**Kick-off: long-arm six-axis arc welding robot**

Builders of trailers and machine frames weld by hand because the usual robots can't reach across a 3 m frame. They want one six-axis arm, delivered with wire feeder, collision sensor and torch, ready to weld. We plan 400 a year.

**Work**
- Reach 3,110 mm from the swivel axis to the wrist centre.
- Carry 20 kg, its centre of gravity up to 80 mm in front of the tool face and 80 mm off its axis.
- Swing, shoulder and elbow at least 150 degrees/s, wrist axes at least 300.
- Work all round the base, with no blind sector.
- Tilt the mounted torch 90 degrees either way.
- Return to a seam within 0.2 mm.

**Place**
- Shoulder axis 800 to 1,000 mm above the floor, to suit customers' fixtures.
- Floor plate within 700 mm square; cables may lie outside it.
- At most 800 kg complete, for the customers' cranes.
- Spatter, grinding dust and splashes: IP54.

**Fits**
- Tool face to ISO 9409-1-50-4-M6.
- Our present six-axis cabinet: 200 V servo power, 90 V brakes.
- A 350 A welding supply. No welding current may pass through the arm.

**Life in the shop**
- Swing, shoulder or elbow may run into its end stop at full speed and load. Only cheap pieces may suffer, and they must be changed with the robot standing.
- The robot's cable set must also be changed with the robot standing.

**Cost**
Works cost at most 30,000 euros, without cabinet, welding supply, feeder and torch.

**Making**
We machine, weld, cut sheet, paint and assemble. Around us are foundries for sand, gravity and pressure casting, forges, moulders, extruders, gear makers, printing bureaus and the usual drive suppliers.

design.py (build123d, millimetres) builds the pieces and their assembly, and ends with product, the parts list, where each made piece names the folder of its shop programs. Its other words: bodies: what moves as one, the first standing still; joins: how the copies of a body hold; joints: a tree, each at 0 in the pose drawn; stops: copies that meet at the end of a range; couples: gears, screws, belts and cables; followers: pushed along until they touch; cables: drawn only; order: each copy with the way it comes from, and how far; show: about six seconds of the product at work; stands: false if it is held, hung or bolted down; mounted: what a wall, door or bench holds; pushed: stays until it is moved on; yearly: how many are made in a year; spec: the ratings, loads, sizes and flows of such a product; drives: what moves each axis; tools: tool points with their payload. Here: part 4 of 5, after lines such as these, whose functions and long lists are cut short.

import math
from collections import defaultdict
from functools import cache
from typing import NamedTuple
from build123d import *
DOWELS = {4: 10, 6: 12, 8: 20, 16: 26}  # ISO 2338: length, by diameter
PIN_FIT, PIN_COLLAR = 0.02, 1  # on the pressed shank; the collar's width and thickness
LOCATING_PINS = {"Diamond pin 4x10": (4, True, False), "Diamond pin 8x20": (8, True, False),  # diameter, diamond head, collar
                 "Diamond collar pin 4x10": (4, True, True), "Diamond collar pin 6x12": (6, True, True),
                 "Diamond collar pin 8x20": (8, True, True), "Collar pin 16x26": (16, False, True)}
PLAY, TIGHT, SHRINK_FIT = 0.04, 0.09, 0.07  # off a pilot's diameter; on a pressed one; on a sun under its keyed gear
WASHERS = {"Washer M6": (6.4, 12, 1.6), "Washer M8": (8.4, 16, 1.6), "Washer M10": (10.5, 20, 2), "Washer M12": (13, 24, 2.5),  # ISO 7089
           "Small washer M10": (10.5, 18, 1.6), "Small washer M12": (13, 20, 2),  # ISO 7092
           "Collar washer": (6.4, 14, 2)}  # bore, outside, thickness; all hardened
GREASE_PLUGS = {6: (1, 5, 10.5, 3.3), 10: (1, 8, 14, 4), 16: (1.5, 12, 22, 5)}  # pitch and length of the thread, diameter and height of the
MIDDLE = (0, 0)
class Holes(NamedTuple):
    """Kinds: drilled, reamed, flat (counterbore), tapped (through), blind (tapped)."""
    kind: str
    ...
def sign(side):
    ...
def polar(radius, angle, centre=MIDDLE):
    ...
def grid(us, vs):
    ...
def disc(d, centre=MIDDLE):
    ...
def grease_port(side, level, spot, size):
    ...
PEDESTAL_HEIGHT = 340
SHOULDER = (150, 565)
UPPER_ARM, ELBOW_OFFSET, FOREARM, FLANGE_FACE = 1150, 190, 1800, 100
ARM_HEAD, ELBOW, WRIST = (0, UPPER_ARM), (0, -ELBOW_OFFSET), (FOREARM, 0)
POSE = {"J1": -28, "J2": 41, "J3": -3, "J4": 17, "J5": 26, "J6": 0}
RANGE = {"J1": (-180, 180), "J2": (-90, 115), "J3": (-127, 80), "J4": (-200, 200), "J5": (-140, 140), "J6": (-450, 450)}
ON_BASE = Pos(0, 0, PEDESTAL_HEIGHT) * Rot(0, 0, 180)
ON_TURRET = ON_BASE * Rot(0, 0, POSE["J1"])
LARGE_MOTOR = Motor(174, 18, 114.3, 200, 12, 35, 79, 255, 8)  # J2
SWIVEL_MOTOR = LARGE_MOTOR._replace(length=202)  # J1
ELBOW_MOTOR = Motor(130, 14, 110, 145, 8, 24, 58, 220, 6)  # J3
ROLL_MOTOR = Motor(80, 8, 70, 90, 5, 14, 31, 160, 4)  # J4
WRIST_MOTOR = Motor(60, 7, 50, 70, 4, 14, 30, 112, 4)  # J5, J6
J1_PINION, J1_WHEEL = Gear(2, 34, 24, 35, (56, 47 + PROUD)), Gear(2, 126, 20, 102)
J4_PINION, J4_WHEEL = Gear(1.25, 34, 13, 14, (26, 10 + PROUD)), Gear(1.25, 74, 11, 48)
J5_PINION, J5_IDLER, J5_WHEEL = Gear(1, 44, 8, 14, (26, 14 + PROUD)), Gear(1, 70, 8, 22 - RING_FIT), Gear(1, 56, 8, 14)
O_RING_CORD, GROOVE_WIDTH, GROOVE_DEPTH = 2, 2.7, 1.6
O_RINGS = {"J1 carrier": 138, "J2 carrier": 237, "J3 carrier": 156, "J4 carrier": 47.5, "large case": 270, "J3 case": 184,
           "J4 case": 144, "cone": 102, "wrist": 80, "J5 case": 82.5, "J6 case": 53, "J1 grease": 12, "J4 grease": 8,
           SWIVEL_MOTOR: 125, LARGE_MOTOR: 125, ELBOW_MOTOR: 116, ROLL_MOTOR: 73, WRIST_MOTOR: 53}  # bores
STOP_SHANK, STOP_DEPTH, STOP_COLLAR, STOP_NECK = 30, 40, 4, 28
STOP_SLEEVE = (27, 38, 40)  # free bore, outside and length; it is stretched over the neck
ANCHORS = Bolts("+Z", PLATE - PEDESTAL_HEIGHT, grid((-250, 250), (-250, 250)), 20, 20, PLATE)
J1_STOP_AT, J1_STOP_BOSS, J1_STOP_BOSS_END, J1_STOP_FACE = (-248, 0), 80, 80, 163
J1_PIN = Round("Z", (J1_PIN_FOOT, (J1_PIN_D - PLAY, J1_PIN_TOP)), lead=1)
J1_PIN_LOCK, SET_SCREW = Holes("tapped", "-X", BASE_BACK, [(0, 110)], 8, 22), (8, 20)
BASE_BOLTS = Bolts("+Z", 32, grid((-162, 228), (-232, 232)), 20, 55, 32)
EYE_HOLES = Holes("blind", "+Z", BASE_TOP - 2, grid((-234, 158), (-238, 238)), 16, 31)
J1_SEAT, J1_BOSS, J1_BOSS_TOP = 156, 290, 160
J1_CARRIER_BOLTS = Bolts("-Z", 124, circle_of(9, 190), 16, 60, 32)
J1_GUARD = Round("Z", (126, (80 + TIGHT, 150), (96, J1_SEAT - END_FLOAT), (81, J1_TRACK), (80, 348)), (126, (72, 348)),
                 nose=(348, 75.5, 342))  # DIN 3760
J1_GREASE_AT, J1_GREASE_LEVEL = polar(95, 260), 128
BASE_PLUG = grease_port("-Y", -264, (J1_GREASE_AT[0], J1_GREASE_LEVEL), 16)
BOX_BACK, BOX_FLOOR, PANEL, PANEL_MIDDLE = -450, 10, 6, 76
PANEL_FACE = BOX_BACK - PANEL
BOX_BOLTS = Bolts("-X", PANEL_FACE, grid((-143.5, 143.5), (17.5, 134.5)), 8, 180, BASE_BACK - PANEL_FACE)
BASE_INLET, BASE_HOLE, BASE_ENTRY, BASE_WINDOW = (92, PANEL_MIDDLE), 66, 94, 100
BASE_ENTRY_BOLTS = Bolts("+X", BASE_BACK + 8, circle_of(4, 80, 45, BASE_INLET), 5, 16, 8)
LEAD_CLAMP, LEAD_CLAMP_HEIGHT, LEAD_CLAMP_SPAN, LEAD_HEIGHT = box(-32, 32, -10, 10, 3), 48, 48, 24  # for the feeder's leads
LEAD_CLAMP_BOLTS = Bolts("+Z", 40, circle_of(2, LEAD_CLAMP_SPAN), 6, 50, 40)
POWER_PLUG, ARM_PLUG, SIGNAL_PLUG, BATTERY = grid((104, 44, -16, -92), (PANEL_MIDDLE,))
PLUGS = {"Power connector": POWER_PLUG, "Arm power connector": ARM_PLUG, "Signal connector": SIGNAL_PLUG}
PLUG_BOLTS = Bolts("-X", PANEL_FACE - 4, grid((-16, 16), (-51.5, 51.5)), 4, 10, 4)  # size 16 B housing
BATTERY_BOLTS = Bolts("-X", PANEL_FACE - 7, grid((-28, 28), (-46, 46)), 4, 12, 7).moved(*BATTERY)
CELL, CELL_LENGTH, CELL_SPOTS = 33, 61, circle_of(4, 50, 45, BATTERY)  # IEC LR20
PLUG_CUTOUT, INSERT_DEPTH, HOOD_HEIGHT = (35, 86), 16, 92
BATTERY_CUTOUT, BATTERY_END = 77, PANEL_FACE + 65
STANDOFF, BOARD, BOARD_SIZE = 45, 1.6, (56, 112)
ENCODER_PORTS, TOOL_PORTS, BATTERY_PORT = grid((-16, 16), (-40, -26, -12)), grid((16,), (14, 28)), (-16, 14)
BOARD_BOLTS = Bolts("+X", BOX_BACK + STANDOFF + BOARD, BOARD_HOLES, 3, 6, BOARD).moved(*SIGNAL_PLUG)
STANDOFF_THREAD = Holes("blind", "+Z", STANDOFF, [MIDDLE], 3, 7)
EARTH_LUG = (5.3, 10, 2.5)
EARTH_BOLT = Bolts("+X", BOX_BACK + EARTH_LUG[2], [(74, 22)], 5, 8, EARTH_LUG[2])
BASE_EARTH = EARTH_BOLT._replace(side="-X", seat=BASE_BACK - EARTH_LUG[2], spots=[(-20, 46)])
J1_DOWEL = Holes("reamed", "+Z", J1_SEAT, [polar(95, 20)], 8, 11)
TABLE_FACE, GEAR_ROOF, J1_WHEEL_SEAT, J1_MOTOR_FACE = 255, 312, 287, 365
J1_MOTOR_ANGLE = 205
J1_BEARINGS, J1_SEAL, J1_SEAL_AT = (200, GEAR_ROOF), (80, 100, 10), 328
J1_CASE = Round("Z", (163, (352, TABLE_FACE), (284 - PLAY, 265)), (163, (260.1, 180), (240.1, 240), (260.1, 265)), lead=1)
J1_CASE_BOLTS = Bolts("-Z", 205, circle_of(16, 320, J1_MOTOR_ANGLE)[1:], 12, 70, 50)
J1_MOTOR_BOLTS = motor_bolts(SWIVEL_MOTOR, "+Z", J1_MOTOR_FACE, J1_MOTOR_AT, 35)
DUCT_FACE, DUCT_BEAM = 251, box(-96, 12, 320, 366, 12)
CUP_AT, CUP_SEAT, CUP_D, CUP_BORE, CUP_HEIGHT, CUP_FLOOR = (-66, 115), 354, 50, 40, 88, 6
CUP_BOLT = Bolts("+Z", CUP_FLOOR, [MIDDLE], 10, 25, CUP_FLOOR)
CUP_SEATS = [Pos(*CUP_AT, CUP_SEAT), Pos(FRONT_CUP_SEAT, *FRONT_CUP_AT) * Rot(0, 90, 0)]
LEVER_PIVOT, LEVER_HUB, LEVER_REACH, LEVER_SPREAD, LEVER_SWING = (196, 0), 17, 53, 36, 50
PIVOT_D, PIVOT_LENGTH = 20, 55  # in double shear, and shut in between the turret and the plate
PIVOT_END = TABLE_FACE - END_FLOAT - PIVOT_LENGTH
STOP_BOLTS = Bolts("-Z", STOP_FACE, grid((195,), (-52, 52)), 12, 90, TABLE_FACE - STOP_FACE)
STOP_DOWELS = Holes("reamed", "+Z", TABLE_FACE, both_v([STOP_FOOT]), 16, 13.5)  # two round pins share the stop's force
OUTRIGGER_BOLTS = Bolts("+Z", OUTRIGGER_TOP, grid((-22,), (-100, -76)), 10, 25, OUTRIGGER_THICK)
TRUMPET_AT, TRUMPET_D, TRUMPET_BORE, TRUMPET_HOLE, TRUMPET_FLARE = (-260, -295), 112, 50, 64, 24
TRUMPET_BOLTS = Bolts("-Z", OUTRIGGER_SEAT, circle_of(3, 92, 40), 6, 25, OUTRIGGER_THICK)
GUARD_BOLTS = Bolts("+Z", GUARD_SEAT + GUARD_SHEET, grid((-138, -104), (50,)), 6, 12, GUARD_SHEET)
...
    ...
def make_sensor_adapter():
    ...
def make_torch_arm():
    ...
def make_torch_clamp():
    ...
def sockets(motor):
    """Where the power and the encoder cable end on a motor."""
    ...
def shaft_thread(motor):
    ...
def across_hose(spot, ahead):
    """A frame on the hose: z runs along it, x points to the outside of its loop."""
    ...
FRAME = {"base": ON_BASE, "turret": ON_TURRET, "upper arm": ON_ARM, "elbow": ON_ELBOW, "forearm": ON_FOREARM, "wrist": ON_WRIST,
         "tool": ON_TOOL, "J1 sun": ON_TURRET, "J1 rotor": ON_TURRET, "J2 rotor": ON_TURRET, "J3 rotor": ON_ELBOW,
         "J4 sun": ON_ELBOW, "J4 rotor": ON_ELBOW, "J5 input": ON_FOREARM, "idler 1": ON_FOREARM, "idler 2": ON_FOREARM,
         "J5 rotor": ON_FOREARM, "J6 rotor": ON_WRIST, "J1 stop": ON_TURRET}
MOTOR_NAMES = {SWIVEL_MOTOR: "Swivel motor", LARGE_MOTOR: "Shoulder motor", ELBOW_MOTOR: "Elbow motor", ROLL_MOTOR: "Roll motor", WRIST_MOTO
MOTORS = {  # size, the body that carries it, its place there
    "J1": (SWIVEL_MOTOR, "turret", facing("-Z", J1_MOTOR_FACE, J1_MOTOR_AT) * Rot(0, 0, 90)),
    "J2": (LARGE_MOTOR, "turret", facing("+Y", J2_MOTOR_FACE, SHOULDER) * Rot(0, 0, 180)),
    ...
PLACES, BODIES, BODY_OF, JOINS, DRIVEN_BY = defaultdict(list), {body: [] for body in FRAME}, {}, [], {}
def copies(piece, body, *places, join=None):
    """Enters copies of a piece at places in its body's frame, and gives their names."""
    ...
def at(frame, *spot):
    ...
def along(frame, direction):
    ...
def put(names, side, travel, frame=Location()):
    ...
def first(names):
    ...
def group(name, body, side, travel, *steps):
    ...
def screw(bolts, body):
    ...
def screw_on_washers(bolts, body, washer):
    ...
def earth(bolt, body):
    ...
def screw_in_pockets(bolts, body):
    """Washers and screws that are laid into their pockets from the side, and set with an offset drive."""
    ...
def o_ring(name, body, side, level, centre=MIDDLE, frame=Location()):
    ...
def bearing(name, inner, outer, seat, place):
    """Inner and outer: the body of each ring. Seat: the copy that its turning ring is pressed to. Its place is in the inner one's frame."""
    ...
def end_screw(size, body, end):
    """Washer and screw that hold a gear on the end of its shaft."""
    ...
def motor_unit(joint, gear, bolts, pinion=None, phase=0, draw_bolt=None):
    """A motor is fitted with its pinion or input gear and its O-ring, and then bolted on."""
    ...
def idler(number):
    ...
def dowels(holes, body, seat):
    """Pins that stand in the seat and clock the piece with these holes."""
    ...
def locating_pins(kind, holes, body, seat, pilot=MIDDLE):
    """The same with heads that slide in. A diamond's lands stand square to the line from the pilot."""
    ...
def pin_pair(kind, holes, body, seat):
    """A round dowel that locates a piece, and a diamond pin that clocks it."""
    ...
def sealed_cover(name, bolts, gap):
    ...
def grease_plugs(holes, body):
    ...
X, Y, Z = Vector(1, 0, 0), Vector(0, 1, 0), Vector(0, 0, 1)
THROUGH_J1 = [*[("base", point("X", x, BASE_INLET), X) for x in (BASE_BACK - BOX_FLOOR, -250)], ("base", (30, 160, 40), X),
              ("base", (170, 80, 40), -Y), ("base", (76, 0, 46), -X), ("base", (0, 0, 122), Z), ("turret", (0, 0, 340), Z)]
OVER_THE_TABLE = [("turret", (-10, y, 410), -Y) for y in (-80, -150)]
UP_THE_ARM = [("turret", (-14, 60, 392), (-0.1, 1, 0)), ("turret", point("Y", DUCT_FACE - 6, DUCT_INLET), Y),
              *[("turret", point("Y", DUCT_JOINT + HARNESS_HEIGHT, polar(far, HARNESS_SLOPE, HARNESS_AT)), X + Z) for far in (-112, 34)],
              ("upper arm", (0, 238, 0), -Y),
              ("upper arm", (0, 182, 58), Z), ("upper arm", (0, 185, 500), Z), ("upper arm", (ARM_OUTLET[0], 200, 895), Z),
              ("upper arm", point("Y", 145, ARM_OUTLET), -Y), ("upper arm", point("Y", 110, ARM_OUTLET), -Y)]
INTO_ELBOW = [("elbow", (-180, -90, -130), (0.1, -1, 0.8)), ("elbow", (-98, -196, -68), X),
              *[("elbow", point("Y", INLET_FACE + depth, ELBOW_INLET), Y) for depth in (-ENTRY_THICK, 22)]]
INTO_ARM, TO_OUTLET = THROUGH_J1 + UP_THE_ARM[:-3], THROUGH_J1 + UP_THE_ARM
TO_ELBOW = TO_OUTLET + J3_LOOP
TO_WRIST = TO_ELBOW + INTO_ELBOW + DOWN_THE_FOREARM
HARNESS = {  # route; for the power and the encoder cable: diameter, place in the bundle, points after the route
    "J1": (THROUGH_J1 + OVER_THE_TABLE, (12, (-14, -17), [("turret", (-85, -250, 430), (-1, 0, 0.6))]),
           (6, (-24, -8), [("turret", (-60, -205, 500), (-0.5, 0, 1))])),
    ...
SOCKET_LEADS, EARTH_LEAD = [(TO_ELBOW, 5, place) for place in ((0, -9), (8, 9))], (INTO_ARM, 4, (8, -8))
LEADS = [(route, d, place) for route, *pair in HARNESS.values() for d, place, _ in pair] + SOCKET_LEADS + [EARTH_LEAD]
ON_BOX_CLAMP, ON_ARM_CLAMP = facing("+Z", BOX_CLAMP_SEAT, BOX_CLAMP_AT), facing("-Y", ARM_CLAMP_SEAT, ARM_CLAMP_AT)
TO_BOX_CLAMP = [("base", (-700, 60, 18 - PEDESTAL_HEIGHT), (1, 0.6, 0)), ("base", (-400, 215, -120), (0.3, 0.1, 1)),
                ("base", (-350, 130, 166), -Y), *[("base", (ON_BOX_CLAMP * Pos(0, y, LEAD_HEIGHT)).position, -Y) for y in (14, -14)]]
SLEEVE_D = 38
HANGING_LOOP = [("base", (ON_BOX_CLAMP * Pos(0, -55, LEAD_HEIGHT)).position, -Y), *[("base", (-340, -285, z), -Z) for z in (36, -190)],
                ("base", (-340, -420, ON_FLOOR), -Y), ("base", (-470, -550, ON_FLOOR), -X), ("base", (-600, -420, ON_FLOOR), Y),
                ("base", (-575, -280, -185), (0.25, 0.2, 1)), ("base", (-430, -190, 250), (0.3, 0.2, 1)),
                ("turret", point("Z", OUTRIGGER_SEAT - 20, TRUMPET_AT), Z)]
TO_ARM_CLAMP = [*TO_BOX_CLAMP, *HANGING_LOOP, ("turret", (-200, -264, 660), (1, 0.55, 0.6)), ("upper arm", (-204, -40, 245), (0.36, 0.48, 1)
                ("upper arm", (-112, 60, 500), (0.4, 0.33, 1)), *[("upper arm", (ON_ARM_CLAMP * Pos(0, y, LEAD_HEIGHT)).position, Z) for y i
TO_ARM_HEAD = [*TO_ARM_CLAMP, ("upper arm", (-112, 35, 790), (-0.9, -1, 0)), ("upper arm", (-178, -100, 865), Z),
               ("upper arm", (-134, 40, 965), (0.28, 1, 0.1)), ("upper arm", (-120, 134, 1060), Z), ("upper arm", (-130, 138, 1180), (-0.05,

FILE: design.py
TO_FEEDER = [*TO_ARM_HEAD, ("elbow", (-46, 135, 12), (0.85, 0, 1)), *[("elbow", Vector(FEEDER_CLAMP_AT) + X * x, X) for x in (-12, 12)]]
FEEDER_LEADS = {"welding lead": (TO_FEEDER, 16, (5, 0)), "gas hose": (TO_FEEDER, 8, (-9, 0)), "feeder cable": (TO_FEEDER, 7, (-4, 9)),
                "wire conduit": (TO_ARM_HEAD, 10, (-4, -11))}
LEADS += FEEDER_LEADS.values()
CABLE_SEALS = {  # the route up to it, its hole, how far on the wall's face lies, the way its shank points along the route
    "Duct grommet": (THROUGH_J1 + UP_THE_ARM[:2], DUCT_HOLE, 6, 1),
    "Forearm grommet": (TO_WRIST[:-1], 66, TUBE_ENDS[1] - TUBE_FRONT, -1),
}
CABLE_CLAMPS = {  # the route up to a point in line with it, its outline, height and screws
    "Base cable entry": (THROUGH_J1[:1], disc(BASE_ENTRY, BASE_INLET), ENTRY_THICK, BASE_ENTRY_BOLTS),
    "Turret clamp": (THROUGH_J1 + OVER_THE_TABLE, TURRET_CLAMP, 72, TURRET_CLAMP_BOLTS),
    "Harness clamp": (THROUGH_J1 + UP_THE_ARM[:4], HARNESS_CLAMP, 56, HARNESS_BOLTS),
    "Arm cable entry": (TO_OUTLET, disc(ARM_ENTRY, ARM_OUTLET), ENTRY_THICK, ARM_ENTRY_BOLTS),
    "Loop clamp": (TO_ELBOW, LOOP_CLAMP, 56, LOOP_BOLTS),
    "Elbow cable entry": (TO_ELBOW + INTO_ELBOW, disc(ELBOW_ENTRY, ELBOW_INLET), ENTRY_THICK, ELBOW_ENTRY_BOLTS),
    "Box lead clamp": (TO_BOX_CLAMP, LEAD_CLAMP, LEAD_CLAMP_HEIGHT, LEAD_CLAMP_BOLTS._replace(frame=ON_BOX_CLAMP)),
    "Arm lead clamp": (TO_ARM_CLAMP, LEAD_CLAMP, LEAD_CLAMP_HEIGHT, LEAD_CLAMP_BOLTS._replace(frame=ON_ARM_CLAMP)),
    "Feeder lead clamp": (TO_FEEDER, FEEDER_CLAMP, 34, FEEDER_CLAMP_BOLTS),
}


def stations(route, place=(0, 0)):
    """A route's points for one cable, which keeps its place in the bundle."""
    points, across, before = [], Vector(along(ON_TURRET, -X)), Z
    for body, spot, direction in route:
        ahead = Vector(along(FRAME[body], direction))
        across -= (before + ahead) * (across.dot(ahead) / (1 + before.dot(ahead)))
        before = ahead
        points.append([body, list(Vector(at(FRAME[body], spot)) + across * place[0] + ahead.cross(across) * place[1]), list(ahead)])
    return points


def make_cable_seal(name):
    """A split grommet whose thick diaphragm grips and seals each cable."""
    route, hole, _, hand = CABLE_SEALS[name]
    with BuildPart() as part:
        add(prism("Z", disc(hole + 1.6), 0, 8 * hand))
        add(prism("Z", disc(hole - 6), 0, 8 * hand), mode=Mode.SUBTRACT)
        with BuildSketch():
            Circle(hole / 2 + 3)
            add([outline(disc(d, place)) for run, d, place in LEADS if run[:len(route)] == route], mode=Mode.SUBTRACT)
        extrude(amount=-6 * hand)
    return part.part


def cable_seal(name, seat):
    route, _, wall, hand = CABLE_SEALS[name]
    (body, middle, ahead), (_, beside, _) = (stations(route, place)[-1] for place in (MIDDLE, (1, 0)))
    place = FRAME[body].inverse() * Plane(middle, Vector(beside) - Vector(middle), ahead).location * Pos(0, 0, wall)
    return put(copies(name, body, place, join=(seat, "press")), "-Z" if hand > 0 else "+Z", 20, place)


def make_cable_clamp(name):
    """Its rubber liner is pierced 0.5 under each cable's size."""
    route, block, height, bolts = CABLE_CLAMPS[name]
    face, local = bolts.level(bolts.grip), (FRAME[route[-1][0]] * bolts.frame).inverse()
    with BuildPart() as part:
        add(prism(bolts.side, block, face, face + sign(bolts.side) * height))
        machine(*bolts._replace(frame=Location()).sunk(height - bolts.grip))
        for run, d, place in LEADS:
            if run[:len(route)] == route:
                _, middle, ahead = stations(route, place)[-1]
                add(local * Plane(middle, z_dir=ahead).location * prism("Z", disc(d), -60, 60), mode=Mode.SUBTRACT)
    return part.part


def cable_clamp(name, side=None):
    route, _, _, bolts = CABLE_CLAMPS[name]
    body = route[-1][0]
    return put(copies(name, body, bolts.frame), side or bolts.side, 130, bolts.frame) + screw(bolts, body)


J1_MESH = Rot(0, 0, J1_MOTOR_ANGLE)
# Screws are of class 12.9 and are set with threadlocker, which also seals the through threads.
# The motor plate, the trunnion, the connector box, the covers without a gasket, and the J2 and J3 carriers and the J5 gearhead's
# output round their bolts are bedded in anaerobic flange sealant.
# Pins are pressed into a reducer's carrier on the bench, with the anvil under the carrier, so that no force passes its bearings.
ORDER = sum([
    first(copies("Pedestal foot", "base")),
    put(copies("Pedestal column", "base", join=("Pedestal foot-1", "weld")), "+Z", 50),  # MIG fillet welds, 7 mm
    put(copies("Pedestal top", "base", join=("Pedestal column-1", "weld")), "+Z", 50),
    put(copies("Floor anchor", "base", *[facing("+Z", ANCHORS.seat, spot) for spot in ANCHORS.spots]), "+Z", 60),

    # J1 is built on the upturned turret
    group("swivel", "base", "+Z", 100,
          first(copies("Turret", "turret")),
          put(copies("J1 lip seal", "turret", facing("-Z", J1_SEAL_AT + J1_SEAL[2]), join=("Turret-1", "press")), "-Z", 120),
          group("J1 reducer", "turret", "-Z", 120,
                first(copies("J1 reducer case", "turret") + copies("J1 reducer carrier", "base")),
                locating_pins("Diamond pin", J1_DOWEL, "base", "J1 reducer carrier-1"),
                o_ring("large case", "turret", "+Z", J1_CASE.outside[-1][1]),
                group("J1 sun", "J1 sun", "+Z", 90,
                      first(copies("J1 reducer sun", "J1 sun", J1_MESH)),
                      put(copies("J1 centre gear", "J1 sun", Pos(0, 0, J1_WHEEL_SEAT) * J1_MESH, join=("J1 reducer sun-1", "press")), "+Z", 60),
                      put(bearing("6819", "J1 sun", "base", "J1 reducer sun-1", Pos(0, 0, J1_BEARINGS[0])), "-Z", 40),
                      put(bearing("6819", "J1 sun", "turret", "J1 reducer sun-1", Pos(0, 0, J1_BEARINGS[1])), "+Z", 40))),
          screw(J1_CASE_BOLTS, "turret"), locating_pins("Collar pin", STOP_DOWELS, "turret", "Turret-1"),
          put(copies("Stop block", "turret"), "-Z", 120),
          put(copies("Pivot pin", "turret", facing("+Z", PIVOT_END, LEVER_PIVOT)), "-Z", 120),
          put(copies("Stop lever", "J1 stop"), "-Z", 100), put(copies("Stop plate", "turret"), "-Z", 80),
          put(copies("Stop bolt", "turret", *[facing("-Z", STOP_BOLTS.seat, spot) for spot in STOP_BOLTS.spots]), "-Z", 120),
          o_ring("J1 carrier", "base", "-Z", J1_SEAT), o_ring("J1 grease", "base", "-Z", J1_SEAT, J1_GREASE_AT),
          group("base", "base", "-Z", 220,
                first(copies("Base", "base")), put(copies("J1 guard tube", "base", join=("Base-1", "press")), "+Z", 60),
                *[put(copies("Guard bush", "base", facing(side, level), join=("J1 guard tube-1", "press")), side, 40)
                  for side, level in (("-Z", J1_GUARD.outside[0]), ("+Z", J1_GUARD.outside[-1][1]))],
                grease_plugs(BASE_PLUG, "base")),
          screw(J1_CARRIER_BOLTS, "base")),
    screw(BASE_BOLTS, "base"),
    put(copies("Eye bolt", "base", *[facing("+Z", EYE_HOLES.level, spot) for spot in EYE_HOLES.spots]), "+Z", 40),
    [{"put": copies("J1 stop pin", "base", Pos(*J1_STOP_AT, 0)), "path": [[0, 0, 76], list(Vector(along(ON_BASE, -X)) * 150)]}],
    put(copies("Set screw", "base", facing("-X", J1_STOP_AT[0] - J1_PIN.outside[1][0] / 2 - SET_SCREW[1], J1_PIN_LOCK.spots[0])), "-X", 60),
    motor_unit("J1", "J1 pinion", J1_MOTOR_BOLTS, J1_PINION, -90 - J1_MOTOR_ANGLE),
    put(copies("Motor guard", "turret"), "+Z", 320), screw(GUARD_BOLTS, "turret"),
    put(copies("Cable shield", "turret", ON_SHIELD), "+Z", 100), screw(SHIELD_BOLTS, "turret"),
    *[grease_plugs(holes, "turret") for holes in TURRET_PLUGS],
    *[put(copies("Crush cup", "turret", seat), "+Z", 100, seat) + screw(CUP_BOLT._replace(frame=seat), "turret")
      + put(copies("Cup cap", "turret", seat * Pos(0, 0, CUP_HEIGHT), join=(f"Crush cup-{number}", "press")), "+Z", 40, seat)
      for number, seat in enumerate(CUP_SEATS, 1)],

    # J2, upper arm and duct
    put(copies("J2 lip seal", "turret", facing("+Y", J2_SEAL_AT, SHOULDER), join=("Turret-1", "press")), "+Y", 320),
    group("J2 reducer", "turret", "+Y", 320,
          first(copies("J2 reducer case", "turret") + copies("J2 reducer carrier", "upper arm")),
          locating_pins("Diamond pin", J2_DOWEL, "upper arm", "J2 reducer carrier-1"),
          o_ring("large case", "turret", "-Y", J2_CASE.outside[0], SHOULDER), o_ring("J2 carrier", "upper arm", "+Y", J2_CARRIER_FACE)),
    screw(J2_CASE_BOLTS, "turret"),
    motor_unit("J2", "J2 reducer input gear", J2_MOTOR_BOLTS, draw_bolt=J2_DRAW_BOLT),
    put(copies("Upper arm", "upper arm"), "+Y", 280), screw_on_washers(HUB_BOLTS, "upper arm", "Small washer M12"),
    put(copies("Stop pin", "upper arm", facing("-Y", J3_STOP_FACE, J3_STOP_AT), join=("Upper arm-1", "press")), "-Y", 50),
    put(copies("Stop sleeve", "upper arm", facing("-Y", J3_STOP_FACE - STOP_COLLAR, J3_STOP_AT), join=("Stop pin-1", "press")), "-Y", 50),
    *[grease_plugs(holes, "upper arm") for holes in ARM_PLUGS],
    group("duct", "turret", "+Y", 40,
          first(copies("Duct plate", "turret")),
          cable_seal("Duct grommet", "Duct plate-1"),
          put(copies("Shoulder grommet", "turret", facing("-Y", DUCT_FACE, SHOULDER), join=("Duct plate-1", "press")), "-Y", 20)),
    screw(DUCT_BOLTS, "turret"),

    # J3 and elbow
    group("elbow", "elbow", "-Y", 160,
          first(copies("Elbow housing", "elbow")), grease_plugs(J3_PLUGS, "elbow"),
          put(copies("J3 lip seal", "elbow", facing("+Y", J3_SEAL_AT, ELBOW), join=("Elbow housing-1", "press")), "+Y", 140),
          group("J3 reducer", "elbow", "+Y", 100,
                first(copies("J3 reducer case", "elbow") + copies("J3 reducer carrier", "upper arm")),
                locating_pins("Diamond pin", J3_DOWEL, "upper arm", "J3 reducer carrier-1", ARM_HEAD),
                o_ring("J3 case", "elbow", "-Y", J3_CASE.outside[0], ELBOW), o_ring("J3 carrier", "upper arm", "+Y", J3_CARRIER_FACE, ARM_HEAD)),
          screw(J3_CASE_BOLTS, "elbow"),
          put(copies("J3 zero plate", "elbow", ON_ZERO_PLATE), "+Y", 40), screw(J3_ZERO_BOLTS, "elbow")),
    screw_on_washers(HEAD_BOLTS, "upper arm", "Small washer M10"), earth(ARM_EARTH, "upper arm"),
    motor_unit("J3", "J3 reducer input gear", J3_MOTOR_BOLTS, draw_bolt=J3_DRAW_BOLT),
    put(copies("Tool socket", "elbow", facing("+X", APRON_FACE, TOOL_SOCKET))
        + copies("Spare socket", "elbow", facing("+X", APRON_FACE, SPARE_SOCKET)), "+X", 60),

    # J4 and forearm
    pin_pair("Diamond collar pin", CASE_DOWELS, "elbow", "Elbow housing-1"),
    group("J4 drive", "elbow", "+X", 200,
          first(copies("Gear case", "elbow")), grease_plugs(J4_PLUGS, "elbow"),
          put(copies("J4 lip seal", "elbow", facing("+X", J4_SEAL_AT), join=("Gear case-1", "press")), "+X", 100),
          group("J4 reducer", "elbow", "+X", 100,
                first(copies("J4 reducer case", "elbow") + copies("J4 reducer carrier", "forearm")),
                locating_pins("Diamond pin", J4_DOWEL, "forearm", "J4 reducer carrier-1"),
                o_ring("J4 case", "elbow", "-X", J4_CASE.outside[0]), o_ring("J4 carrier", "forearm", "+X", J4_CARRIER_FACE),
                o_ring("J4 grease", "forearm", "+X", J4_CARRIER_FACE, J4_GREASE_WAY.spots[0]),
                group("J4 sun", "J4 sun", "-X", 80,
                      first(copies("J4 reducer sun", "J4 sun")),
                      put(copies("J4 centre gear", "J4 sun", facing("-X", J4_WHEEL_SEAT), join=("J4 reducer sun-1", "press")), "-X", 40),
                      put(bearing("6809", "J4 sun", "forearm", "J4 reducer sun-1", facing("+X", J4_BEARINGS[1])), "+X", 30),
                      put(bearing("6809", "J4 sun", "elbow", "J4 reducer sun-1", facing("+X", J4_BEARINGS[0])), "-X", 30))),
          screw(J4_CASE_BOLTS, "elbow"),
          motor_unit("J4", "J4 pinion", J4_MOTOR_BOLTS, J4_PINION, -90)),
    screw_on_washers(GEAR_CASE_BOLTS, "elbow", "Washer M12"),
    group("cone", "forearm", "+X", 150,
          first(copies("Forearm cone", "forearm")), grease_plugs(CONE_PLUG, "forearm"),
          put(copies("J4 guard tube", "forearm", join=("Forearm cone-1", "press")), "-X", 60)),
    screw_on_washers(CONE_BOLTS, "forearm", "Washer M8"),
    o_ring("cone", "forearm", "+X", TUBE_ENDS[0]), locating_pins("Diamond collar pin", TUBE_DOWEL, "forearm", "Forearm cone-1"),
    put(copies("Forearm tube", "forearm"), "+X", 30), screw_in_pockets(TUBE_BOLTS, "forearm"),
    locating_pins("Diamond collar pin", WRIST_DOWEL, "forearm", "Forearm tube-1"), cable_seal("Forearm grommet", "Forearm tube-1"),

    # J5 and J6
    group("wrist", "forearm", "+X", 30,
          first(copies("Wrist housing", "forearm")), o_ring("wrist", "forearm", "-X", TUBE_ENDS[1]),
          put(copies("J5 lip seal", "forearm", facing("+Y", FORK_GAP, WRIST), join=("Wrist housing-1", "press")), "+Y", 40),
          put(copies("Tilting body", "wrist"), "+X", 200),
          group("J5 gearhead", "forearm", "-Y", 80,
                first(copies("J5 gearhead case", "forearm") + copies("J5 gearhead output", "wrist") + copies("J5 gearhead input", "J5 input")),
                locating_pins("Diamond pin", J5_DOWELS, "wrist", "J5 gearhead output-1"),
                o_ring("J5 case", "forearm", "+Y", J5_GROOVE.outside[0] + (GROOVE_WIDTH + GROOVE_DEPTH) / 2, WRIST)),
          screw(J5_CASE_BOLTS, "forearm"), screw_on_washers(J5_OUTPUT_BOLTS, "wrist", "Washer M6"),
          group("trunnion", "wrist", "+Y", 40,
                first(copies("Trunnion", "wrist")), put(bearing("6810", "wrist", "forearm", "Trunnion-1", facing("+Y", J5_BEARING)), "-Y", 30)),
          screw(TRUNNION_BOLTS, "wrist"),
          motor_unit("J5", "J5 pinion", J5_MOTOR_BOLTS, J5_PINION),
          put(copies("J5 wheel", "J5 input", facing("+Y", GEAR_LEVEL, WRIST)), "-Y", 30), end_screw(4, "J5 input", facing("-Y", GEAR_LEVEL, WRIST)),
          idler(1), idler(2),
          put(copies("Idler washer", "forearm", *[facing("-Y", GEAR_LEVEL, spot) for spot in IDLERS_AT]), "-Y", 30), screw(IDLER_BOLTS, "forearm"),
          sealed_cover("Gear cover", GEAR_COVER_BOLTS, GASKET_GAP),
          grease_plugs(J5_PLUGS._replace(level=J5_PLUGS.level - GASKET_GAP), "forearm"),
          pin_pair("Diamond collar pin", PLATE_DOWELS, "wrist", "Tilting body-1"),
          group("J6 drive", "wrist", "+X", 200,
                first(copies("Motor plate", "wrist")), grease_plugs(J6_INLET, "wrist"),
                motor_unit("J6", "J6 reducer wave generator", J6_MOTOR_BOLTS, draw_bolt=J6_DRAW_BOLT),
                group("J6 reducer", "wrist", "+X", 50,
                      first(copies("J6 reducer case", "wrist") + copies("J6 reducer output", "tool")),
                      locating_pins("Diamond pin", FLANGE_DOWEL, "tool", "J6 reducer output-1"),
                      o_ring("J6 case", "wrist", "-X", MOTOR_PLATE_FRONT)),
                screw(J6_CASE_BOLTS, "wrist")),
          screw(PLATE_BOLTS, "wrist"),
          put(copies("Motor plug", "wrist", *[facing("+Y", out, (BODY_FRONT + level, 0)) for out, _, level in sockets(WRIST_MOTOR)],
                     join=("Wrist motor stator-2", "snap")), "+Y", 50),
          put(copies("Cable drum", "wrist"), "+Y", 50), screw(DRUM_BOLTS, "wrist"),
          put(copies("Drum grommet", "wrist", join=("Cable drum-1", "press")), "+Y", 30),
          put(copies("Plug block", "forearm"), "+Y", 30), screw(PLUG_BLOCK_BOLTS, "forearm"),
          grease_plugs(J6_OUTLET, "tool"),
          put(copies("Tool flange", "tool"), "+X", 30), screw(FLANGE_BOLTS, "tool")),
    screw_in_pockets(WRIST_BOLTS, "forearm"),

    # The harness is drawn in through the base's window and up through J1, and clamped from outside
    earth(BASE_EARTH, "base"),
    group("connector box", "base", "-X", 60, first(copies("Connector box", "base")), cable_clamp("Base cable entry")),
    group("panel", "base", "-X", 100,
          first(copies("Connector panel", "base")),
          *[put(copies(name, "base", facing("-X", PANEL_FACE, plug)), "-X", 40) + screw(PLUG_BOLTS.moved(*plug), "base") for name, plug in PLUGS.items()],
          earth(EARTH_BOLT, "base"),
          put(copies("Battery box", "base"), "-X", 90),
          put(copies("Cell", "base", *[facing("+X", BATTERY_BOLTS.level(4), spot) for spot in CELL_SPOTS]), "-X", 90),
          put(copies("Battery lid", "base"), "-X", 120), screw(BATTERY_BOLTS, "base"),
          put(copies("Standoff", "base", *[facing("+X", BOX_BACK, spot) for spot in BOARD_BOLTS.spots]), "+X", 80),
          put(copies("Junction board", "base", facing("+X", BOX_BACK + STANDOFF, SIGNAL_PLUG)), "+X", 40), screw(BOARD_BOLTS, "base")),
    screw(BOX_BOLTS, "base"),
    *[cable_clamp(name) for name in ("Turret clamp", "Harness clamp", "Arm cable entry", "Loop clamp", "Elbow cable entry")],

    # Covers
    put(copies("Duct cover", "turret"), "+Y", 40), screw(DUCT_COVER_BOLTS, "turret"),
    put(copies("Arm hatch", "upper arm") + copies("Head cover", "upper arm"), "+Y", 100),
    screw(HATCH_BOLTS, "upper arm"), screw(HEAD_COVER_BOLTS, "upper arm"),
    put(copies("Cover plug", "upper arm", facing("+Y", COVER_SEAT + COVER, HEAD_PLUG), join=("Head cover-1", "press")), "+Y", 30),
    put(copies("Elbow hood", "elbow", ON_HOOD), "+Z", 60, ON_HOOD), screw(HOOD_BOLTS, "elbow"),
    sealed_cover("Side cover", SIDE_COVER_BOLTS, SPONGE_GAP),

    # Welding equipment
    group("outrigger", "turret", "+Z", 40,
          first(copies("Outrigger", "turret")), put(copies("Cable trumpet", "turret", Pos(*TRUMPET_AT, 0)), "+Z", 40),
          screw(TRUMPET_BOLTS.moved(*TRUMPET_AT), "turret")),
    screw(OUTRIGGER_BOLTS, "turret"),
    put(copies("Feeder bracket", "elbow"), "+Z", 40), screw(BRACKET_BOLTS, "elbow"),
    put(copies("Feeder insulator", "elbow"), "+Z", 40), put(copies("Wire feeder", "elbow"), "+Z", 40), screw(FEEDER_BOLTS, "elbow"),
    cable_clamp("Feeder lead clamp", "+Y"), cable_clamp("Arm lead clamp"), cable_clamp("Box lead clamp"),
    [{"put": copies("Support band", "forearm", join=("Wrist housing-1", "clamp")), "in_place": "wound"}],
    put(copies("Ceramic dowel", "tool", facing("+X", FLANGE_FACE - TOOL_DOWEL.d, TOOL_DOWEL.spots[0]), join=("Tool flange-1", "press")), "+X", 30),
    put(copies("Insulating disc", "tool"), "+X", 50), put(copies("Sensor adapter", "tool"), "+X", 40),
    put(copies("Insulating collar", "tool", *[facing("+X", TOOL_BOLTS.seat, spot) for spot in TOOL_BOLTS.spots]), "+X", 30),
    screw_on_washers(TOOL_BOLTS, "tool", "Collar washer"),
    put(copies("Collision sensor", "tool"), "+X", 30), screw(SENSOR_BOLTS, "tool"),
    group("torch arm", "tool", "+X", 30,
          first(copies("Torch arm", "tool")), pin_pair("Diamond collar pin", HOLDER_DOWELS.mate(), "tool", "Torch arm-1")),
    screw(HOLDER_BOLTS, "tool"),
    group("torch", "tool", "+Y", 80,
          first(copies("Torch clamp", "tool")), dowels(TORCH_KEY.mate(), "tool", "Torch clamp-1"),
          pin_pair("Diamond collar pin", CLAMP_DOWELS, "tool", "Torch clamp-1"),
          put(copies("Torch body", "tool", join=("Torch clamp-1", "clamp")), "-X", 80), screw(PINCH_BOLTS, "tool"),
          put(copies("Torch neck", "tool"), "+X", 40)),
    screw(CLAMP_BOLTS, "tool"),
    # The ties ride on the hose, not on the forearm
    [{"put": copies("Cable tie", "forearm", *[across_hose(*tie) for tie in HOSE_TIES]), "in_place": "tied"}],
], [])


# ---------------------------------------------------------------- harness

def loose(route):
    return [[body, at(FRAME[body], spot), along(FRAME[body], direction)] for body, spot, direction in route]


def cable(d, through, finish="black rubber"):
    return {"d": d, "finish": finish, "through": through}


def motor_ends(joint):
    motor, body, place = MOTORS[joint]
    return [(body, at(place, end), along(place, -X)) for end in sockets(motor)]


def plug_block_ends(x, direction):
    return [("forearm", (x, SPRING_LEVEL, hand * PLUG_PITCH / 2), direction) for hand in (1, -1)]


def motor_cables():
    for (joint, (route, *pair)), (plug, *contact), port in zip(HARNESS.items(), POWER_CONTACTS, ENCODER_PORTS):
        starts = point("X", PANEL_INSIDE, plug) + Vector(0, *contact), point("X", BOARD_BOLTS.seat, SIGNAL_PLUG) + Vector(0, *port)
        ends = plug_block_ends(PLUG_BLOCK_ENDS[0], X) if joint == "J6" else motor_ends(joint)
        for (d, offset, tail), start, end in zip(pair, starts, ends):
            yield cable(d, loose([("base", start, X)]) + stations(route, offset) + loose([*tail, end]))


def clock_spring():
    """J6's flat power and encoder cables: from their plugs through the grommet, out of the drum's slot, round it side by side, and on to the plug block."""
    (inner, outer), (begin, finish) = SPRING_RADII, SPRING_ANGLES
    for hand, (_, start, _), (x, z), end in zip((1, -1), motor_ends("J6"), GROMMET_SLOTS, plug_block_ends(PLUG_BLOCK_ENDS[1], -X)):
        route = [("wrist", Vector(start) + Y * MOTOR_PLUG[1], Y), *[("wrist", (x, y, z), Y) for y in (TRUNNION_END, SPRING_LEVEL - 5)],
                 ("wrist", (x, SPRING_LEVEL, z + 5), Z), ("wrist", (6 + 2 * hand, SPRING_LEVEL, 10.5 - 1.5 * hand), X - Z / 10)]
        for angle in [begin, *range(-60, finish - 1, -60)]:
            radius = inner + (outer - inner) * (begin - angle) / (begin - finish) - hand
            route.append(("wrist" if angle == begin else "forearm",
                          point("Y", SPRING_LEVEL, polar(radius, angle, MIDDLE if angle == begin else WRIST)), point("Y", 0, polar(1, angle - 90))))
        yield cable(FLAT_CABLE, loose([*route, end]))


def socket_cables():
    for (y, z), (route, d, offset), port in zip(SOCKET_HOLES.spots, SOCKET_LEADS, TOOL_PORTS):
        tail = [("elbow", (-150, y, -190), Z), ("elbow", (-85, y, -117), X), ("elbow", (55, y, -117), X),
                ("elbow", (76, y, z + 22), -Z), ("elbow", (APRON_FACE - SOCKET_HOLES.depth, y, z), X)]
        start = point("X", BOARD_BOLTS.seat, SIGNAL_PLUG) + Vector(0, *port)
        yield cable(d, loose([("base", start, X)]) + stations(route, offset) + loose(tail))


def earth_cables():
    """4 mm2 from both power connectors to the panel, on to the base, and on to the upper arm, the one link without a motor."""
    route, d, offset = EARTH_LEAD
    rim = EARTH_LUG[1] / 2
    panel, base, arm = (point(bolt.side, bolt.level(0), bolt.spots[0]) for bolt in (EARTH_BOLT, BASE_EARTH, ARM_EARTH))
    for through in (*[loose([("base", (PANEL_INSIDE, plug[0], 48), X), ("base", (PANEL_INSIDE + 16, plug[0] - 11 * hand, 36), -Z - Y * hand),
                             ("base", panel + Y * hand * rim, -X - Y * hand / 3)])
                      for plug, hand in ((POWER_PLUG, 1), (ARM_PLUG, -1))],
                    loose([("base", panel + Z * rim, Z + X), ("base", (-385, 60, 34), X - Y), ("base", (-345, -56, 34), X), ("base", base - Y * rim, X + Y)]),
                    loose([("base", base + Y * rim, Y - X), ("base", (-326, 50, 56), Y)]) + stations(route, offset)
                    + loose([("upper arm", (20, 200, 1000), Z), ("upper arm", (10, 196, 1070), Z), ("upper arm", arm - Z * rim, Z - Y)])):
        yield cable(d, through, "#7fa830 plastic")


def feeder_leads():
    """From the floor to the feeder; the sleeve round their hanging loop; the tie that keeps the conduit's bow over the elbow."""
    for name, (route, d, place) in FEEDER_LEADS.items():
        yield cable(d, stations(route, place) + loose(FEEDER_TAILS[name]), "#3a2c30 rubber" if name == "welding lead" else "black rubber")
    yield cable(SLEEVE_D, loose(TO_BOX_CLAMP[-1:] + HANGING_LOOP))
    yield cable(2.5, loose([("elbow", spot, Vector(CONDUIT_BOW) - Vector(TO_FEEDER[-3][1])) for spot in (TO_FEEDER[-3][1], CONDUIT_BOW)]), "white plastic")


def beside_hose(route, gap=0):
    return [(body, (across_hose(spot, ahead) * Pos(TIED[1][0] + gap, 0, 0)).position, ahead) for body, spot, ahead in route]


PANEL_INSIDE = PANEL_FACE + INSERT_DEPTH
POWER_CONTACTS = [(POWER_PLUG, 0, 10), (POWER_PLUG, 0, -10), *[(ARM_PLUG, *contact) for contact in grid((-8, 8), (-9, 9))]]  # J1 to J6
PANEL_LEADS = [  # signal connector to board, cells to board
    (8, [("base", point("X", PANEL_INSIDE, SIGNAL_PLUG), X), ("base", point("X", BOX_BACK + STANDOFF, SIGNAL_PLUG), X)]),
    (3, [("base", point("X", BATTERY_END, BATTERY), X), ("base", (BATTERY_END + 22, -62, PANEL_MIDDLE + 8), Y),
         ("base", point("X", BOARD_BOLTS.seat, SIGNAL_PLUG) + Vector(0, *BATTERY_PORT), -X)]),
]
CONTROLLER_LEADS = [[("base", point("X", PANEL_FACE - HOOD_HEIGHT, plug), -X), ("base", (-645, plug[0], -80), -Z),
                     ("base", (-620 - plug[0] / 2, plug[0] - 220, 9 - PEDESTAL_HEIGHT), -Y)] for plug in PLUGS.values()]
CONDUIT_BOW = (-176, 20, 130)
FEEDER_TAILS = {
    **{name: [("elbow", (x, 38, 186), -Y)] for name, x in (("feeder cable", 140), ("gas hose", 151), ("welding lead", 167))},
    "wire conduit": [("elbow", (-186, 70, 0), (-0.3, -0.5, 1)), ("elbow", CONDUIT_BOW, (0.5, -0.25, 1)), ("elbow", (FEEDER_ENDS[0], 0, FEEDER_MOTOR[1]), X)],
}
FEEDER_MOTOR_LEAD = [("elbow", (44, 100, 214), X), ("elbow", (92, 76, 208), (0.3, -1, 0)), ("elbow", (98, 34, 206), -Y)]
# One hose feeds the torch. It slides in the band's eye; its loop under the wrist is the slack for J4, J5 and J6.
TO_BAND = [("elbow", point("X", FEEDER_ENDS[1], FEEDER_OUTLET), X), ("elbow", (550, -10, 186), (1, -0.1, -0.35)),
           ("forearm", (920, -60, 58), (1, -0.15, -0.3)), ("forearm", point("X", WRIST_BOLTS.seat - 10, BAND_EYE), X)]
HOSE_LOOP = [("forearm", point("X", BAND_AT + BAND_WIDTH, BAND_EYE), X), *[("forearm", *tie) for tie in HOSE_TIES]]
INTO_TORCH = [("tool", (80, -168, 70), (-1, 0, 0.6)), ("tool", (6, -84, 112), Y),
              *[("tool", point("X", TORCH_BACK - back, TORCH_AT), X) for back in (TORCH_BOOT, 0)]]
HOSE = [*TO_BAND, *HOSE_LOOP, ("tool", (184, -170, -90), (-0.12, 0, 1)), *INTO_TORCH]
HOSE_SLEEVES = [(32, TO_BAND[:2]), (24, TO_BAND[1:]), (24, INTO_TORCH[:-1]), (34, INTO_TORCH[-2:])]  # bend protector, two leather jackets, boot
ROUND_THE_CONE = [("forearm", point("X", x, polar(87, angle)), point("X", ahead, polar(1, angle + 90)))
                  for x, angle, ahead in ((330, -40, -0.05), (320, 15, -0.1), (320, 70, 0.1), (350, 125, 0.6))]  # slack for J4
SENSOR_LEAD = [("elbow", point("X", APRON_FACE + TOOL_PLUG.outside[-1][1], TOOL_SOCKET), X), ("elbow", (272, -20, -152), (1, 1, 0.35)), *ROUND_THE_CONE,
               ("forearm", (500, -72, -8), (1, 0, -0.2)), ("forearm", (640, -62, -14), X), ("forearm", (1080, -66, -18), (1, -0.05, -0.05)),
               *beside_hose([TO_BAND[-1], HOSE_LOOP[0]], 6), *beside_hose(HOSE_LOOP[1:]), ("tool", (186, -60, -170), (0, 0.6, 1)), ("tool", LEAD_PORT, Z)]


# ---------------------------------------------------------------- parts list

YELLOW, GREY, BLACK, STEEL = "#e8cf3a paint", "#3c4446 paint", "blackened steel", "steel"
CAST, BAR, SHEET, MILD, GEAR_STEEL = "aluminium A356", "aluminium 6061-T6", "aluminium 5052-H32", "mild steel S235", "case-hardening steel 16MnCr5"
MADE = [
    (MILD, GREY, ["Pedestal foot", "Pedestal column", "Pedestal top", "Connector panel"]),
    (MILD, YELLOW, ["Motor guard", "Cable shield", "Outrigger"]),
    ("structural steel S355", YELLOW, ["Stop block", "Stop plate"]),
    ("wear steel 450 HB", YELLOW, ["Stop lever"]),
    ("structural steel S355", BLACK, ["J1 stop pin", "Stop pin"]),
    ("aluminium 6063-T6", "aluminium", ["Crush cup"]),
    ("PA12", "white plastic", ["Cable drum"]),
    (MILD, "zinc steel", ["Feeder bracket"]),
    (MILD, BLACK, ["J3 zero plate"]),
    ("ductile iron", GREY, ["Base"]),
    ("ductile iron", YELLOW, ["Turret", "Upper arm"]),
    (CAST, GREY, ["Connector box"]),
    (CAST, YELLOW, ["Duct cover", "Elbow housing", "Elbow hood", "Gear case", "Forearm cone", "Forearm tube", "Wrist housing",
                    "Side cover", "Tilting body"]),
    (SHEET, YELLOW, ["Duct plate", "Head cover", "Arm hatch", "Gear cover"]),
    (BAR, YELLOW, ["Motor plate"]),
    (BAR, "aluminium", ["Sensor adapter", "Torch arm", "Torch clamp"]),
    ("steel C45", BLACK, ["J1 guard tube", "J4 guard tube", "Idler stud", "Trunnion", "Tool flange"]),
    ("phenolic laminate", "#3a2820 plastic", ["Insulating disc", "Feeder insulator"]),
    ("rubber NBR", "black rubber", ["Gear cover gasket"]),
    ("foam", "black rubber", ["Side cover gasket"]),
    ("FR4", "green plastic", ["Junction board"]),
]


def threads(*sets, male=False):
    return [{"male": male, "d": holes.d, "pitch": holes.pitch, "from": list(point(holes.side, holes.level, spot)),
             "to": list(point(holes.side, holes.level - sign(holes.side) * holes.depth, spot))} for holes in sets for spot in holes.spots]


def stud(size, length):
    return threads(Holes("tapped", "+Z", 0, [MIDDLE], size, length), male=True)


def bought(name, grams, finish=STEEL, material="steel", tapped=()):
    return {"bought": name, "grams": grams, "finish": finish, "material": material, **({"threads": tapped} if tapped else {})}


def motor_pieces(motor, rating, grams):
    name, unit = MOTOR_NAMES[motor], f"AC servo motor 200 V {rating} with 90 V brake and absolute encoder"
    return {name + " stator": bought(unit, 0.56 * grams, "black paint"),
            name + " rotor": bought(unit, 0.26 * grams, tapped=threads(shaft_thread(motor))),
            name + " brake": bought(unit, 0.16 * grams, "black paint"),
            name + " encoder": bought(unit, 0.02 * grams, "#c0281e plastic", "PBT-GF30")}


J1_UNIT, J2_UNIT = "hollow cycloidal reducer 200C, 1960 N m, 34.86:1", "cycloidal reducer 320E, 3136 N m, 129:1"
J3_UNIT, J4_UNIT = "cycloidal reducer 110E, 1078 N m, 111:1", "hollow cycloidal reducer size 170, 420 N m, 33:1, tilting moment 2000 N m"
J5_UNIT, J6_UNIT = "strain wave gearbox size 25 with input shaft, 51 N m, 50:1", "strain wave reducer size 17, 21 N m, 50:1"
PIECES = {
    **{name: {"folder": name.lower().replace(" ", "_"), "material": material, "finish": finish} for material, finish, names in MADE for name in names},
    **motor_pieces(SWIVEL_MOTOR, "4 kW 20 N m, up to 4000 rpm,", 19000),
    **motor_pieces(LARGE_MOTOR, "5 kW 26 N m, up to 4000 rpm,", 25000), **motor_pieces(ELBOW_MOTOR, "2.7 kW 12 N m, up to 4000 rpm,", 14000),
    **motor_pieces(ROLL_MOTOR, "1 kW 3.2 N m, up to 5000 rpm,", 3700), **motor_pieces(WRIST_MOTOR, "400 W 1.3 N m, up to 6000 rpm,", 1600),
    "J1 reducer case": bought(J1_UNIT, 26000, "black paint"),
    "J1 reducer carrier": bought(J1_UNIT, 26000, tapped=threads(J1_CARRIER_BOLTS.blind())),
    "J1 reducer sun": bought(J1_UNIT, 3600),
    "J2 reducer case": bought(J2_UNIT, 15000, "black paint"),
    "J2 reducer carrier": bought(J2_UNIT, 28500, BLACK, tapped=threads(HUB_BOLTS.blind())),
    "J2 reducer input gear": bought(J2_UNIT, 800),
    "J3 reducer case": bought(J3_UNIT, 8000, "black paint"),
    "J3 reducer carrier": bought(J3_UNIT, 9400, BLACK, tapped=threads(HEAD_BOLTS.blind())),
    "J3 reducer input gear": bought(J3_UNIT, 700),
    "J4 reducer case": bought(J4_UNIT, 4400, "black paint"),
    "J4 reducer carrier": bought(J4_UNIT, 5600, tapped=threads(CONE_BOLTS.blind())),
    "J4 reducer sun": bought(J4_UNIT, 800),
    "J5 gearhead case": bought(J5_UNIT, 900, BLACK),
    "J5 gearhead output": bought(J5_UNIT, 450, tapped=threads(J5_OUTPUT_BOLTS.blind())),
    "J5 gearhead input": bought(J5_UNIT, 200, tapped=threads(J5_INPUT_THREAD)),
    "J6 reducer case": bought(J6_UNIT, 460, BLACK),
    "J6 reducer output": bought(J6_UNIT, 150, BLACK, tapped=threads(FLANGE_THREADS, J6_OUTLET)),
    "J6 reducer wave generator": bought(J6_UNIT, 70),
    **{name: bought(f"{kind}, module {gear.module}, {gear.teeth} teeth, case-hardened, flanks ground to ISO 1328 grade 5", grams, material=GEAR_STEEL)
       for name, kind, gear, grams in (
           ("J1 pinion", "input gear sold for the 200C", J1_PINION, 1030), ("J1 centre gear", "centre gear sold for the 200C", J1_WHEEL, 6510),
           ("J4 pinion", "input gear sold for the size 170", J4_PINION, 155), ("J4 centre gear", "centre gear sold for the size 170", J4_WHEEL, 420),
           ("J5 pinion", "stock spur gear with hub and keyway", J5_PINION, 125), ("J5 idler", "stock idler gear for a 6900", J5_IDLER, 220),
           ("J5 wheel", "stock spur gear with keyway", J5_WHEEL, 145))},
    **{f"Bearing 6819 {ring} ring": bought("deep groove ball bearing 6819 C3, 95 x 120 x 13", grams) for ring, grams in (("inner", 100), ("outer", 200))},
    **{f"Bearing 6810 {ring} ring": bought("sealed ball bearing 6810 C3, 50 x 65 x 7", grams) for ring, grams in (("inner", 19), ("outer", 33))},
    **{f"Bearing 6809 {ring} ring": bought("sealed ball bearing 6809 C3, 45 x 58 x 7", grams) for ring, grams in (("inner", 14), ("outer", 26))},
    **{f"Bearing 6900 {ring} ring": bought("deep groove ball bearing 6900 C3, 10 x 22 x 6", grams) for ring, grams in (("inner", 3), ("outer", 7))},
    **{f"{joint} lip seal": bought("rotary shaft seal FKM {} x {} x {}".format(*seal), grams, "brown rubber", "rubber FKM")
       for joint, seal, grams in (("J1", J1_SEAL, 40), ("J2", J2_SEAL, 25), ("J3", J3_SEAL, 20), ("J4", J4_SEAL, 17.5), ("J5", J5_SEAL, 5))},
    **{f"O-ring {bore}": {"bought": f"ORING {bore}x{O_RING_CORD}", "material": "rubber NBR"} for bore in O_RINGS.values()},
    **{name: {"bought": name.replace("Screw", "ISO4762"), "finish": BLACK} for name in PLACES if name.startswith("Screw")},
    **{f"Grease plug M{size}": bought(f"screw plug M{size} x {pitch} with collar and captive FKM seal", round(size ** 3 / 140, 1), BLACK,
                                      tapped=threads(grease_port("+Z", 0, MIDDLE, size)._replace(depth=length), male=True))
       for size, (pitch, length, *_) in GREASE_PLUGS.items()},
    "Set screw": {"bought": "ISO4026 M{}x{}".format(*SET_SCREW), "finish": BLACK},
    "Stop bolt": {"bought": f"ISO4017 M{STOP_BOLTS.size}x{STOP_BOLTS.length}", "finish": BLACK},
    "Stop sleeve": bought("polyurethane sleeve {} x {} x {}, 95 Shore A".format(*STOP_SLEEVE), 25, "black plastic", "TPU"),
    "Ceramic dowel": bought(f"zirconia dowel pin 6 m6 x {CERAMIC_DOWEL}", 6, "white plastic", "ceramic"),
    **{f"Dowel {d}x{length}": {"bought": f"ISO2338 {d}x{length}"} for d, length in DOWELS.items() if f"Dowel {d}x{length}" in PLACES},
    **{name: bought(f"hardened and ground {'diamond' if diamond else 'round'} locating pin{' with a collar' * collar}, "
                    f"shank {d + PIN_FIT:g}, head {d - PLAY:g}, {DOWELS[d]} long", round(d * d * DOWELS[d] / (200 if diamond else 160), 1))
       for name, (d, diamond, collar) in LOCATING_PINS.items()},
    "End washer M8": bought("shaft end washer 8.4 x 44 x 3", 34), "End washer M4": bought("shaft end washer 4.3 x 19 x 1.5", 3),
    "Idler washer": bought("hardened washer 4.3 x 12 x 2", 1.5),
    "Insulating collar": bought("epoxy-glass shoulder washer for M6, flange 19 x 2", 1.2, "green plastic", "FR4"),
    "Floor anchor": bought("chemical anchor M20 with nut and washer", 260, "zinc steel"),
    **{name: bought("split block clamp with rubber liner, pierced for its cables", grams, "black plastic", "PA6")
       for name, grams in (("Turret clamp", 105), ("Harness clamp", 75), ("Loop clamp", 75), ("Box lead clamp", 55), ("Arm lead clamp", 55),
                           ("Feeder lead clamp", 32))},
    **{name: bought(f"split cable entry plate {d}, IP54, with strain relief for each cable", d, "black plastic", "PA6")
       for name, d in (("Base cable entry", BASE_ENTRY), ("Arm cable entry", ARM_ENTRY), ("Elbow cable entry", ELBOW_ENTRY))},
    "Plug block": bought("two keyed 6-pole couplings on one foot, 250 V 10 A, for round and flat cable", 16, "black plastic", "PA6"),
    "Motor plug": bought("keyed push-pull plug size 12, 6 poles, 250 V 10 A, for flat cable", 4, "black plastic", "PA6"),
    "Drum grommet": bought(f"split grommet {DRUM_BORE}, slit for two flat cables", 2, "black rubber", "rubber NBR"),
    "Guard bush": bought("polyurethane end bush for a 72 conduit", 16, "black plastic", "TPU"),
    "Cable trumpet": bought(f"cable trumpet {TRUMPET_BORE} with threaded inserts", 210, "black plastic", "PA6", threads(TRUMPET_BOLTS.tapped(17))),
    "Cup cap": bought(f"polyurethane push-in buffer {CUP_D} x 8, 95 Shore A", 32, "black plastic", "TPU"),
    "Cable tie": bought("cable tie 7.6 wide", 2, "white plastic", "PA6"),
    "Eye bolt": bought("eye bolt DIN 580 M16", 280, "zinc steel", tapped=stud(16, 27)),
    "Pivot pin": bought(f"hardened dowel pin ISO 8734 {PIVOT_D} m6 x {PIVOT_LENGTH}", 135),
    "Earth lug": bought("ring terminal M5 with toothed washer", 1.2, "nickel", "brass"),
    **{name: bought("hardened washer {} x {} x {}, 300 HV".format(*ring), round(ring[1] ** 2 * ring[2] / 230, 1)) for name, ring in WASHERS.items()},

    "Shoulder grommet": bought(f"open cable grommet {ARM_HOLE}", 8, "black rubber", "rubber NBR"),
    **{name: bought(f"split diaphragm grommet {hole}, pierced for its cables", hole // 2, "black rubber", "rubber NBR")
       for name, (_, hole, *_) in CABLE_SEALS.items()},
    "Cover plug": bought("blanking plug 16", 2, "black rubber", "rubber NBR"),
    "Power connector": bought("heavy-duty connector size 16 B, keyed, 690 V, 6 x 80 A, 2 x 16 A and earth, with hood", 520, "grey paint", "aluminium"),
    "Arm power connector": bought("heavy-duty connector size 16 B, keyed, 250 V, 6 x 40 A, 24 x 10 A and earth, with hood", 480, "grey paint", "aluminium"),
    "Signal connector": bought("heavy-duty connector size 16 B, keyed, 40 poles 10 A, with hood", 430, "grey paint", "aluminium"),
    "Battery box": bought("battery holder for four D cells in series, 6 V", 110, "black plastic", "ABS"),
    "Battery lid": bought("lid with contact straps for the battery holder", 35, "black plastic", "ABS"),
    "Cell": bought("alkaline cell LR20 1.5 V", 140, "dark grey paint"),
    "Standoff": bought("hexagon spacer M3 x 45, male and female", 9, "brass", "brass", stud(3, 5) + threads(STANDOFF_THREAD)),
    "Tool socket": bought("keyed circular connector M16, 24 V, with plug", 60, "black plastic", "brass", stud(16, 15)),
    "Spare socket": bought("keyed circular connector M16, 24 V, with cap", 35, "nickel", "brass", stud(16, 15)),
    "Wire feeder": bought("four-roll wire feeder 42 V 150 W with insulated foot", 6500, "#8494b0 paint", "aluminium"),
    "Support band": bought("hose clip 94 with a cable eye", 120, "stainless steel", "stainless steel 304"),
    "Collision sensor": bought("torch collision sensor 24 V", 900, "aluminium", "aluminium", threads(HOLDER_BOLTS.blind())),
    "Torch body": bought("robot MIG torch 350 A", 600, "black plastic", "brass"),
    "Torch neck": bought("robot MIG torch 350 A", 400, "copper", "copper"),
}


def hinge(name, on, moves, axis, spot):
    joint = {"name": name, "type": "hinge", "on": on, "moves": moves, "at": at(FRAME[moves], spot), "axis": along(FRAME[moves], axis)}
    return joint | ({"range": [end - POSE[name] for end in RANGE[name]]} if name in RANGE else {})


def reducer(follows, drive, ratio, *between):
    return {"follows": follows, "drive": drive, "ratio": ratio, "between": between, "unit": True}


def mesh(follows, drive, follower, driver, *between):
    return {"follows": follows, "drive": drive, "ratio": -driver.teeth / follower.teeth, "between": between}


if __name__ == "__main__":
    assembly = Compound(children=[
        PLACES["Pedestal foot"][0] * make_pedestal_foot(),  # Pedestal foot-1
        PLACES["Pedestal column"][0] * make_pedestal_column(),  # Pedestal column-1
        PLACES["Pedestal top"][0] * make_pedestal_top(),  # Pedestal top-1
        PLACES["Connector panel"][0] * make_connector_panel(),  # Connector panel-1
        PLACES["Motor guard"][0] * make_motor_guard(),  # Motor guard-1
        PLACES["Cable shield"][0] * make_cable_shield(),  # Cable shield-1
        PLACES["J1 stop pin"][0] * make_j1_stop_pin(),  # J1 stop pin-1
        PLACES["Stop pin"][0] * make_stop_pin(),  # Stop pin-1
        *[place * make_crush_cup() for place in PLACES["Crush cup"]],  # Crush cup
        PLACES["Cable drum"][0] * make_cable_drum(),  # Cable drum-1
        PLACES["Stop block"][0] * make_stop_block(),  # Stop block-1
        PLACES["Stop plate"][0] * make_stop_plate(),  # Stop plate-1
        PLACES["Stop lever"][0] * make_stop_lever(),  # Stop lever-1
        PLACES["Feeder bracket"][0] * make_feeder_bracket(),  # Feeder bracket-1
        PLACES["Outrigger"][0] * make_outrigger(),  # Outrigger-1
        PLACES["J3 zero plate"][0] * make_j3_zero_plate(),  # J3 zero plate-1
        PLACES["Base"][0] * make_base(),  # Base-1
        PLACES["Turret"][0] * make_turret(),  # Turret-1
        PLACES["Upper arm"][0] * make_upper_arm(),  # Upper arm-1
        PLACES["Connector box"][0] * make_connector_box(),  # Connector box-1
        PLACES["Duct cover"][0] * make_duct_cover(),  # Duct cover-1
        PLACES["Elbow housing"][0] * make_elbow_housing(),  # Elbow housing-1
        PLACES["Elbow hood"][0] * make_elbow_hood(),  # Elbow hood-1
        PLACES["Gear case"][0] * make_gear_case(),  # Gear case-1
        PLACES["Forearm cone"][0] * make_forearm_cone(),  # Forearm cone-1
        PLACES["Forearm tube"][0] * make_forearm_tube(),  # Forearm tube-1
        PLACES["Wrist housing"][0] * make_wrist_housing(),  # Wrist housing-1
        PLACES["Side cover"][0] * make_side_cover(),  # Side cover-1
        PLACES["Tilting body"][0] * make_tilting_body(),  # Tilting body-1
        PLACES["Duct plate"][0] * make_duct_plate(),  # Duct plate-1
        PLACES["Head cover"][0] * make_head_cover(),  # Head cover-1
        PLACES["Arm hatch"][0] * make_arm_hatch(),  # Arm hatch-1
        PLACES["Gear cover"][0] * make_gear_cover(),  # Gear cover-1
        PLACES["Motor plate"][0] * make_motor_plate(),  # Motor plate-1
        PLACES["Sensor adapter"][0] * make_sensor_adapter(),  # Sensor adapter-1
        PLACES["Torch arm"][0] * make_torch_arm(),  # Torch arm-1
        PLACES["Torch clamp"][0] * make_torch_clamp(),  # Torch clamp-1
        PLACES["J1 pinion"][0] * make_gear(J1_PINION),  # J1 pinion-1
        PLACES["J1 centre gear"][0] * make_gear(J1_WHEEL),  # J1 centre gear-1
        PLACES["J4 pinion"][0] * make_gear(J4_PINION),  # J4 pinion-1
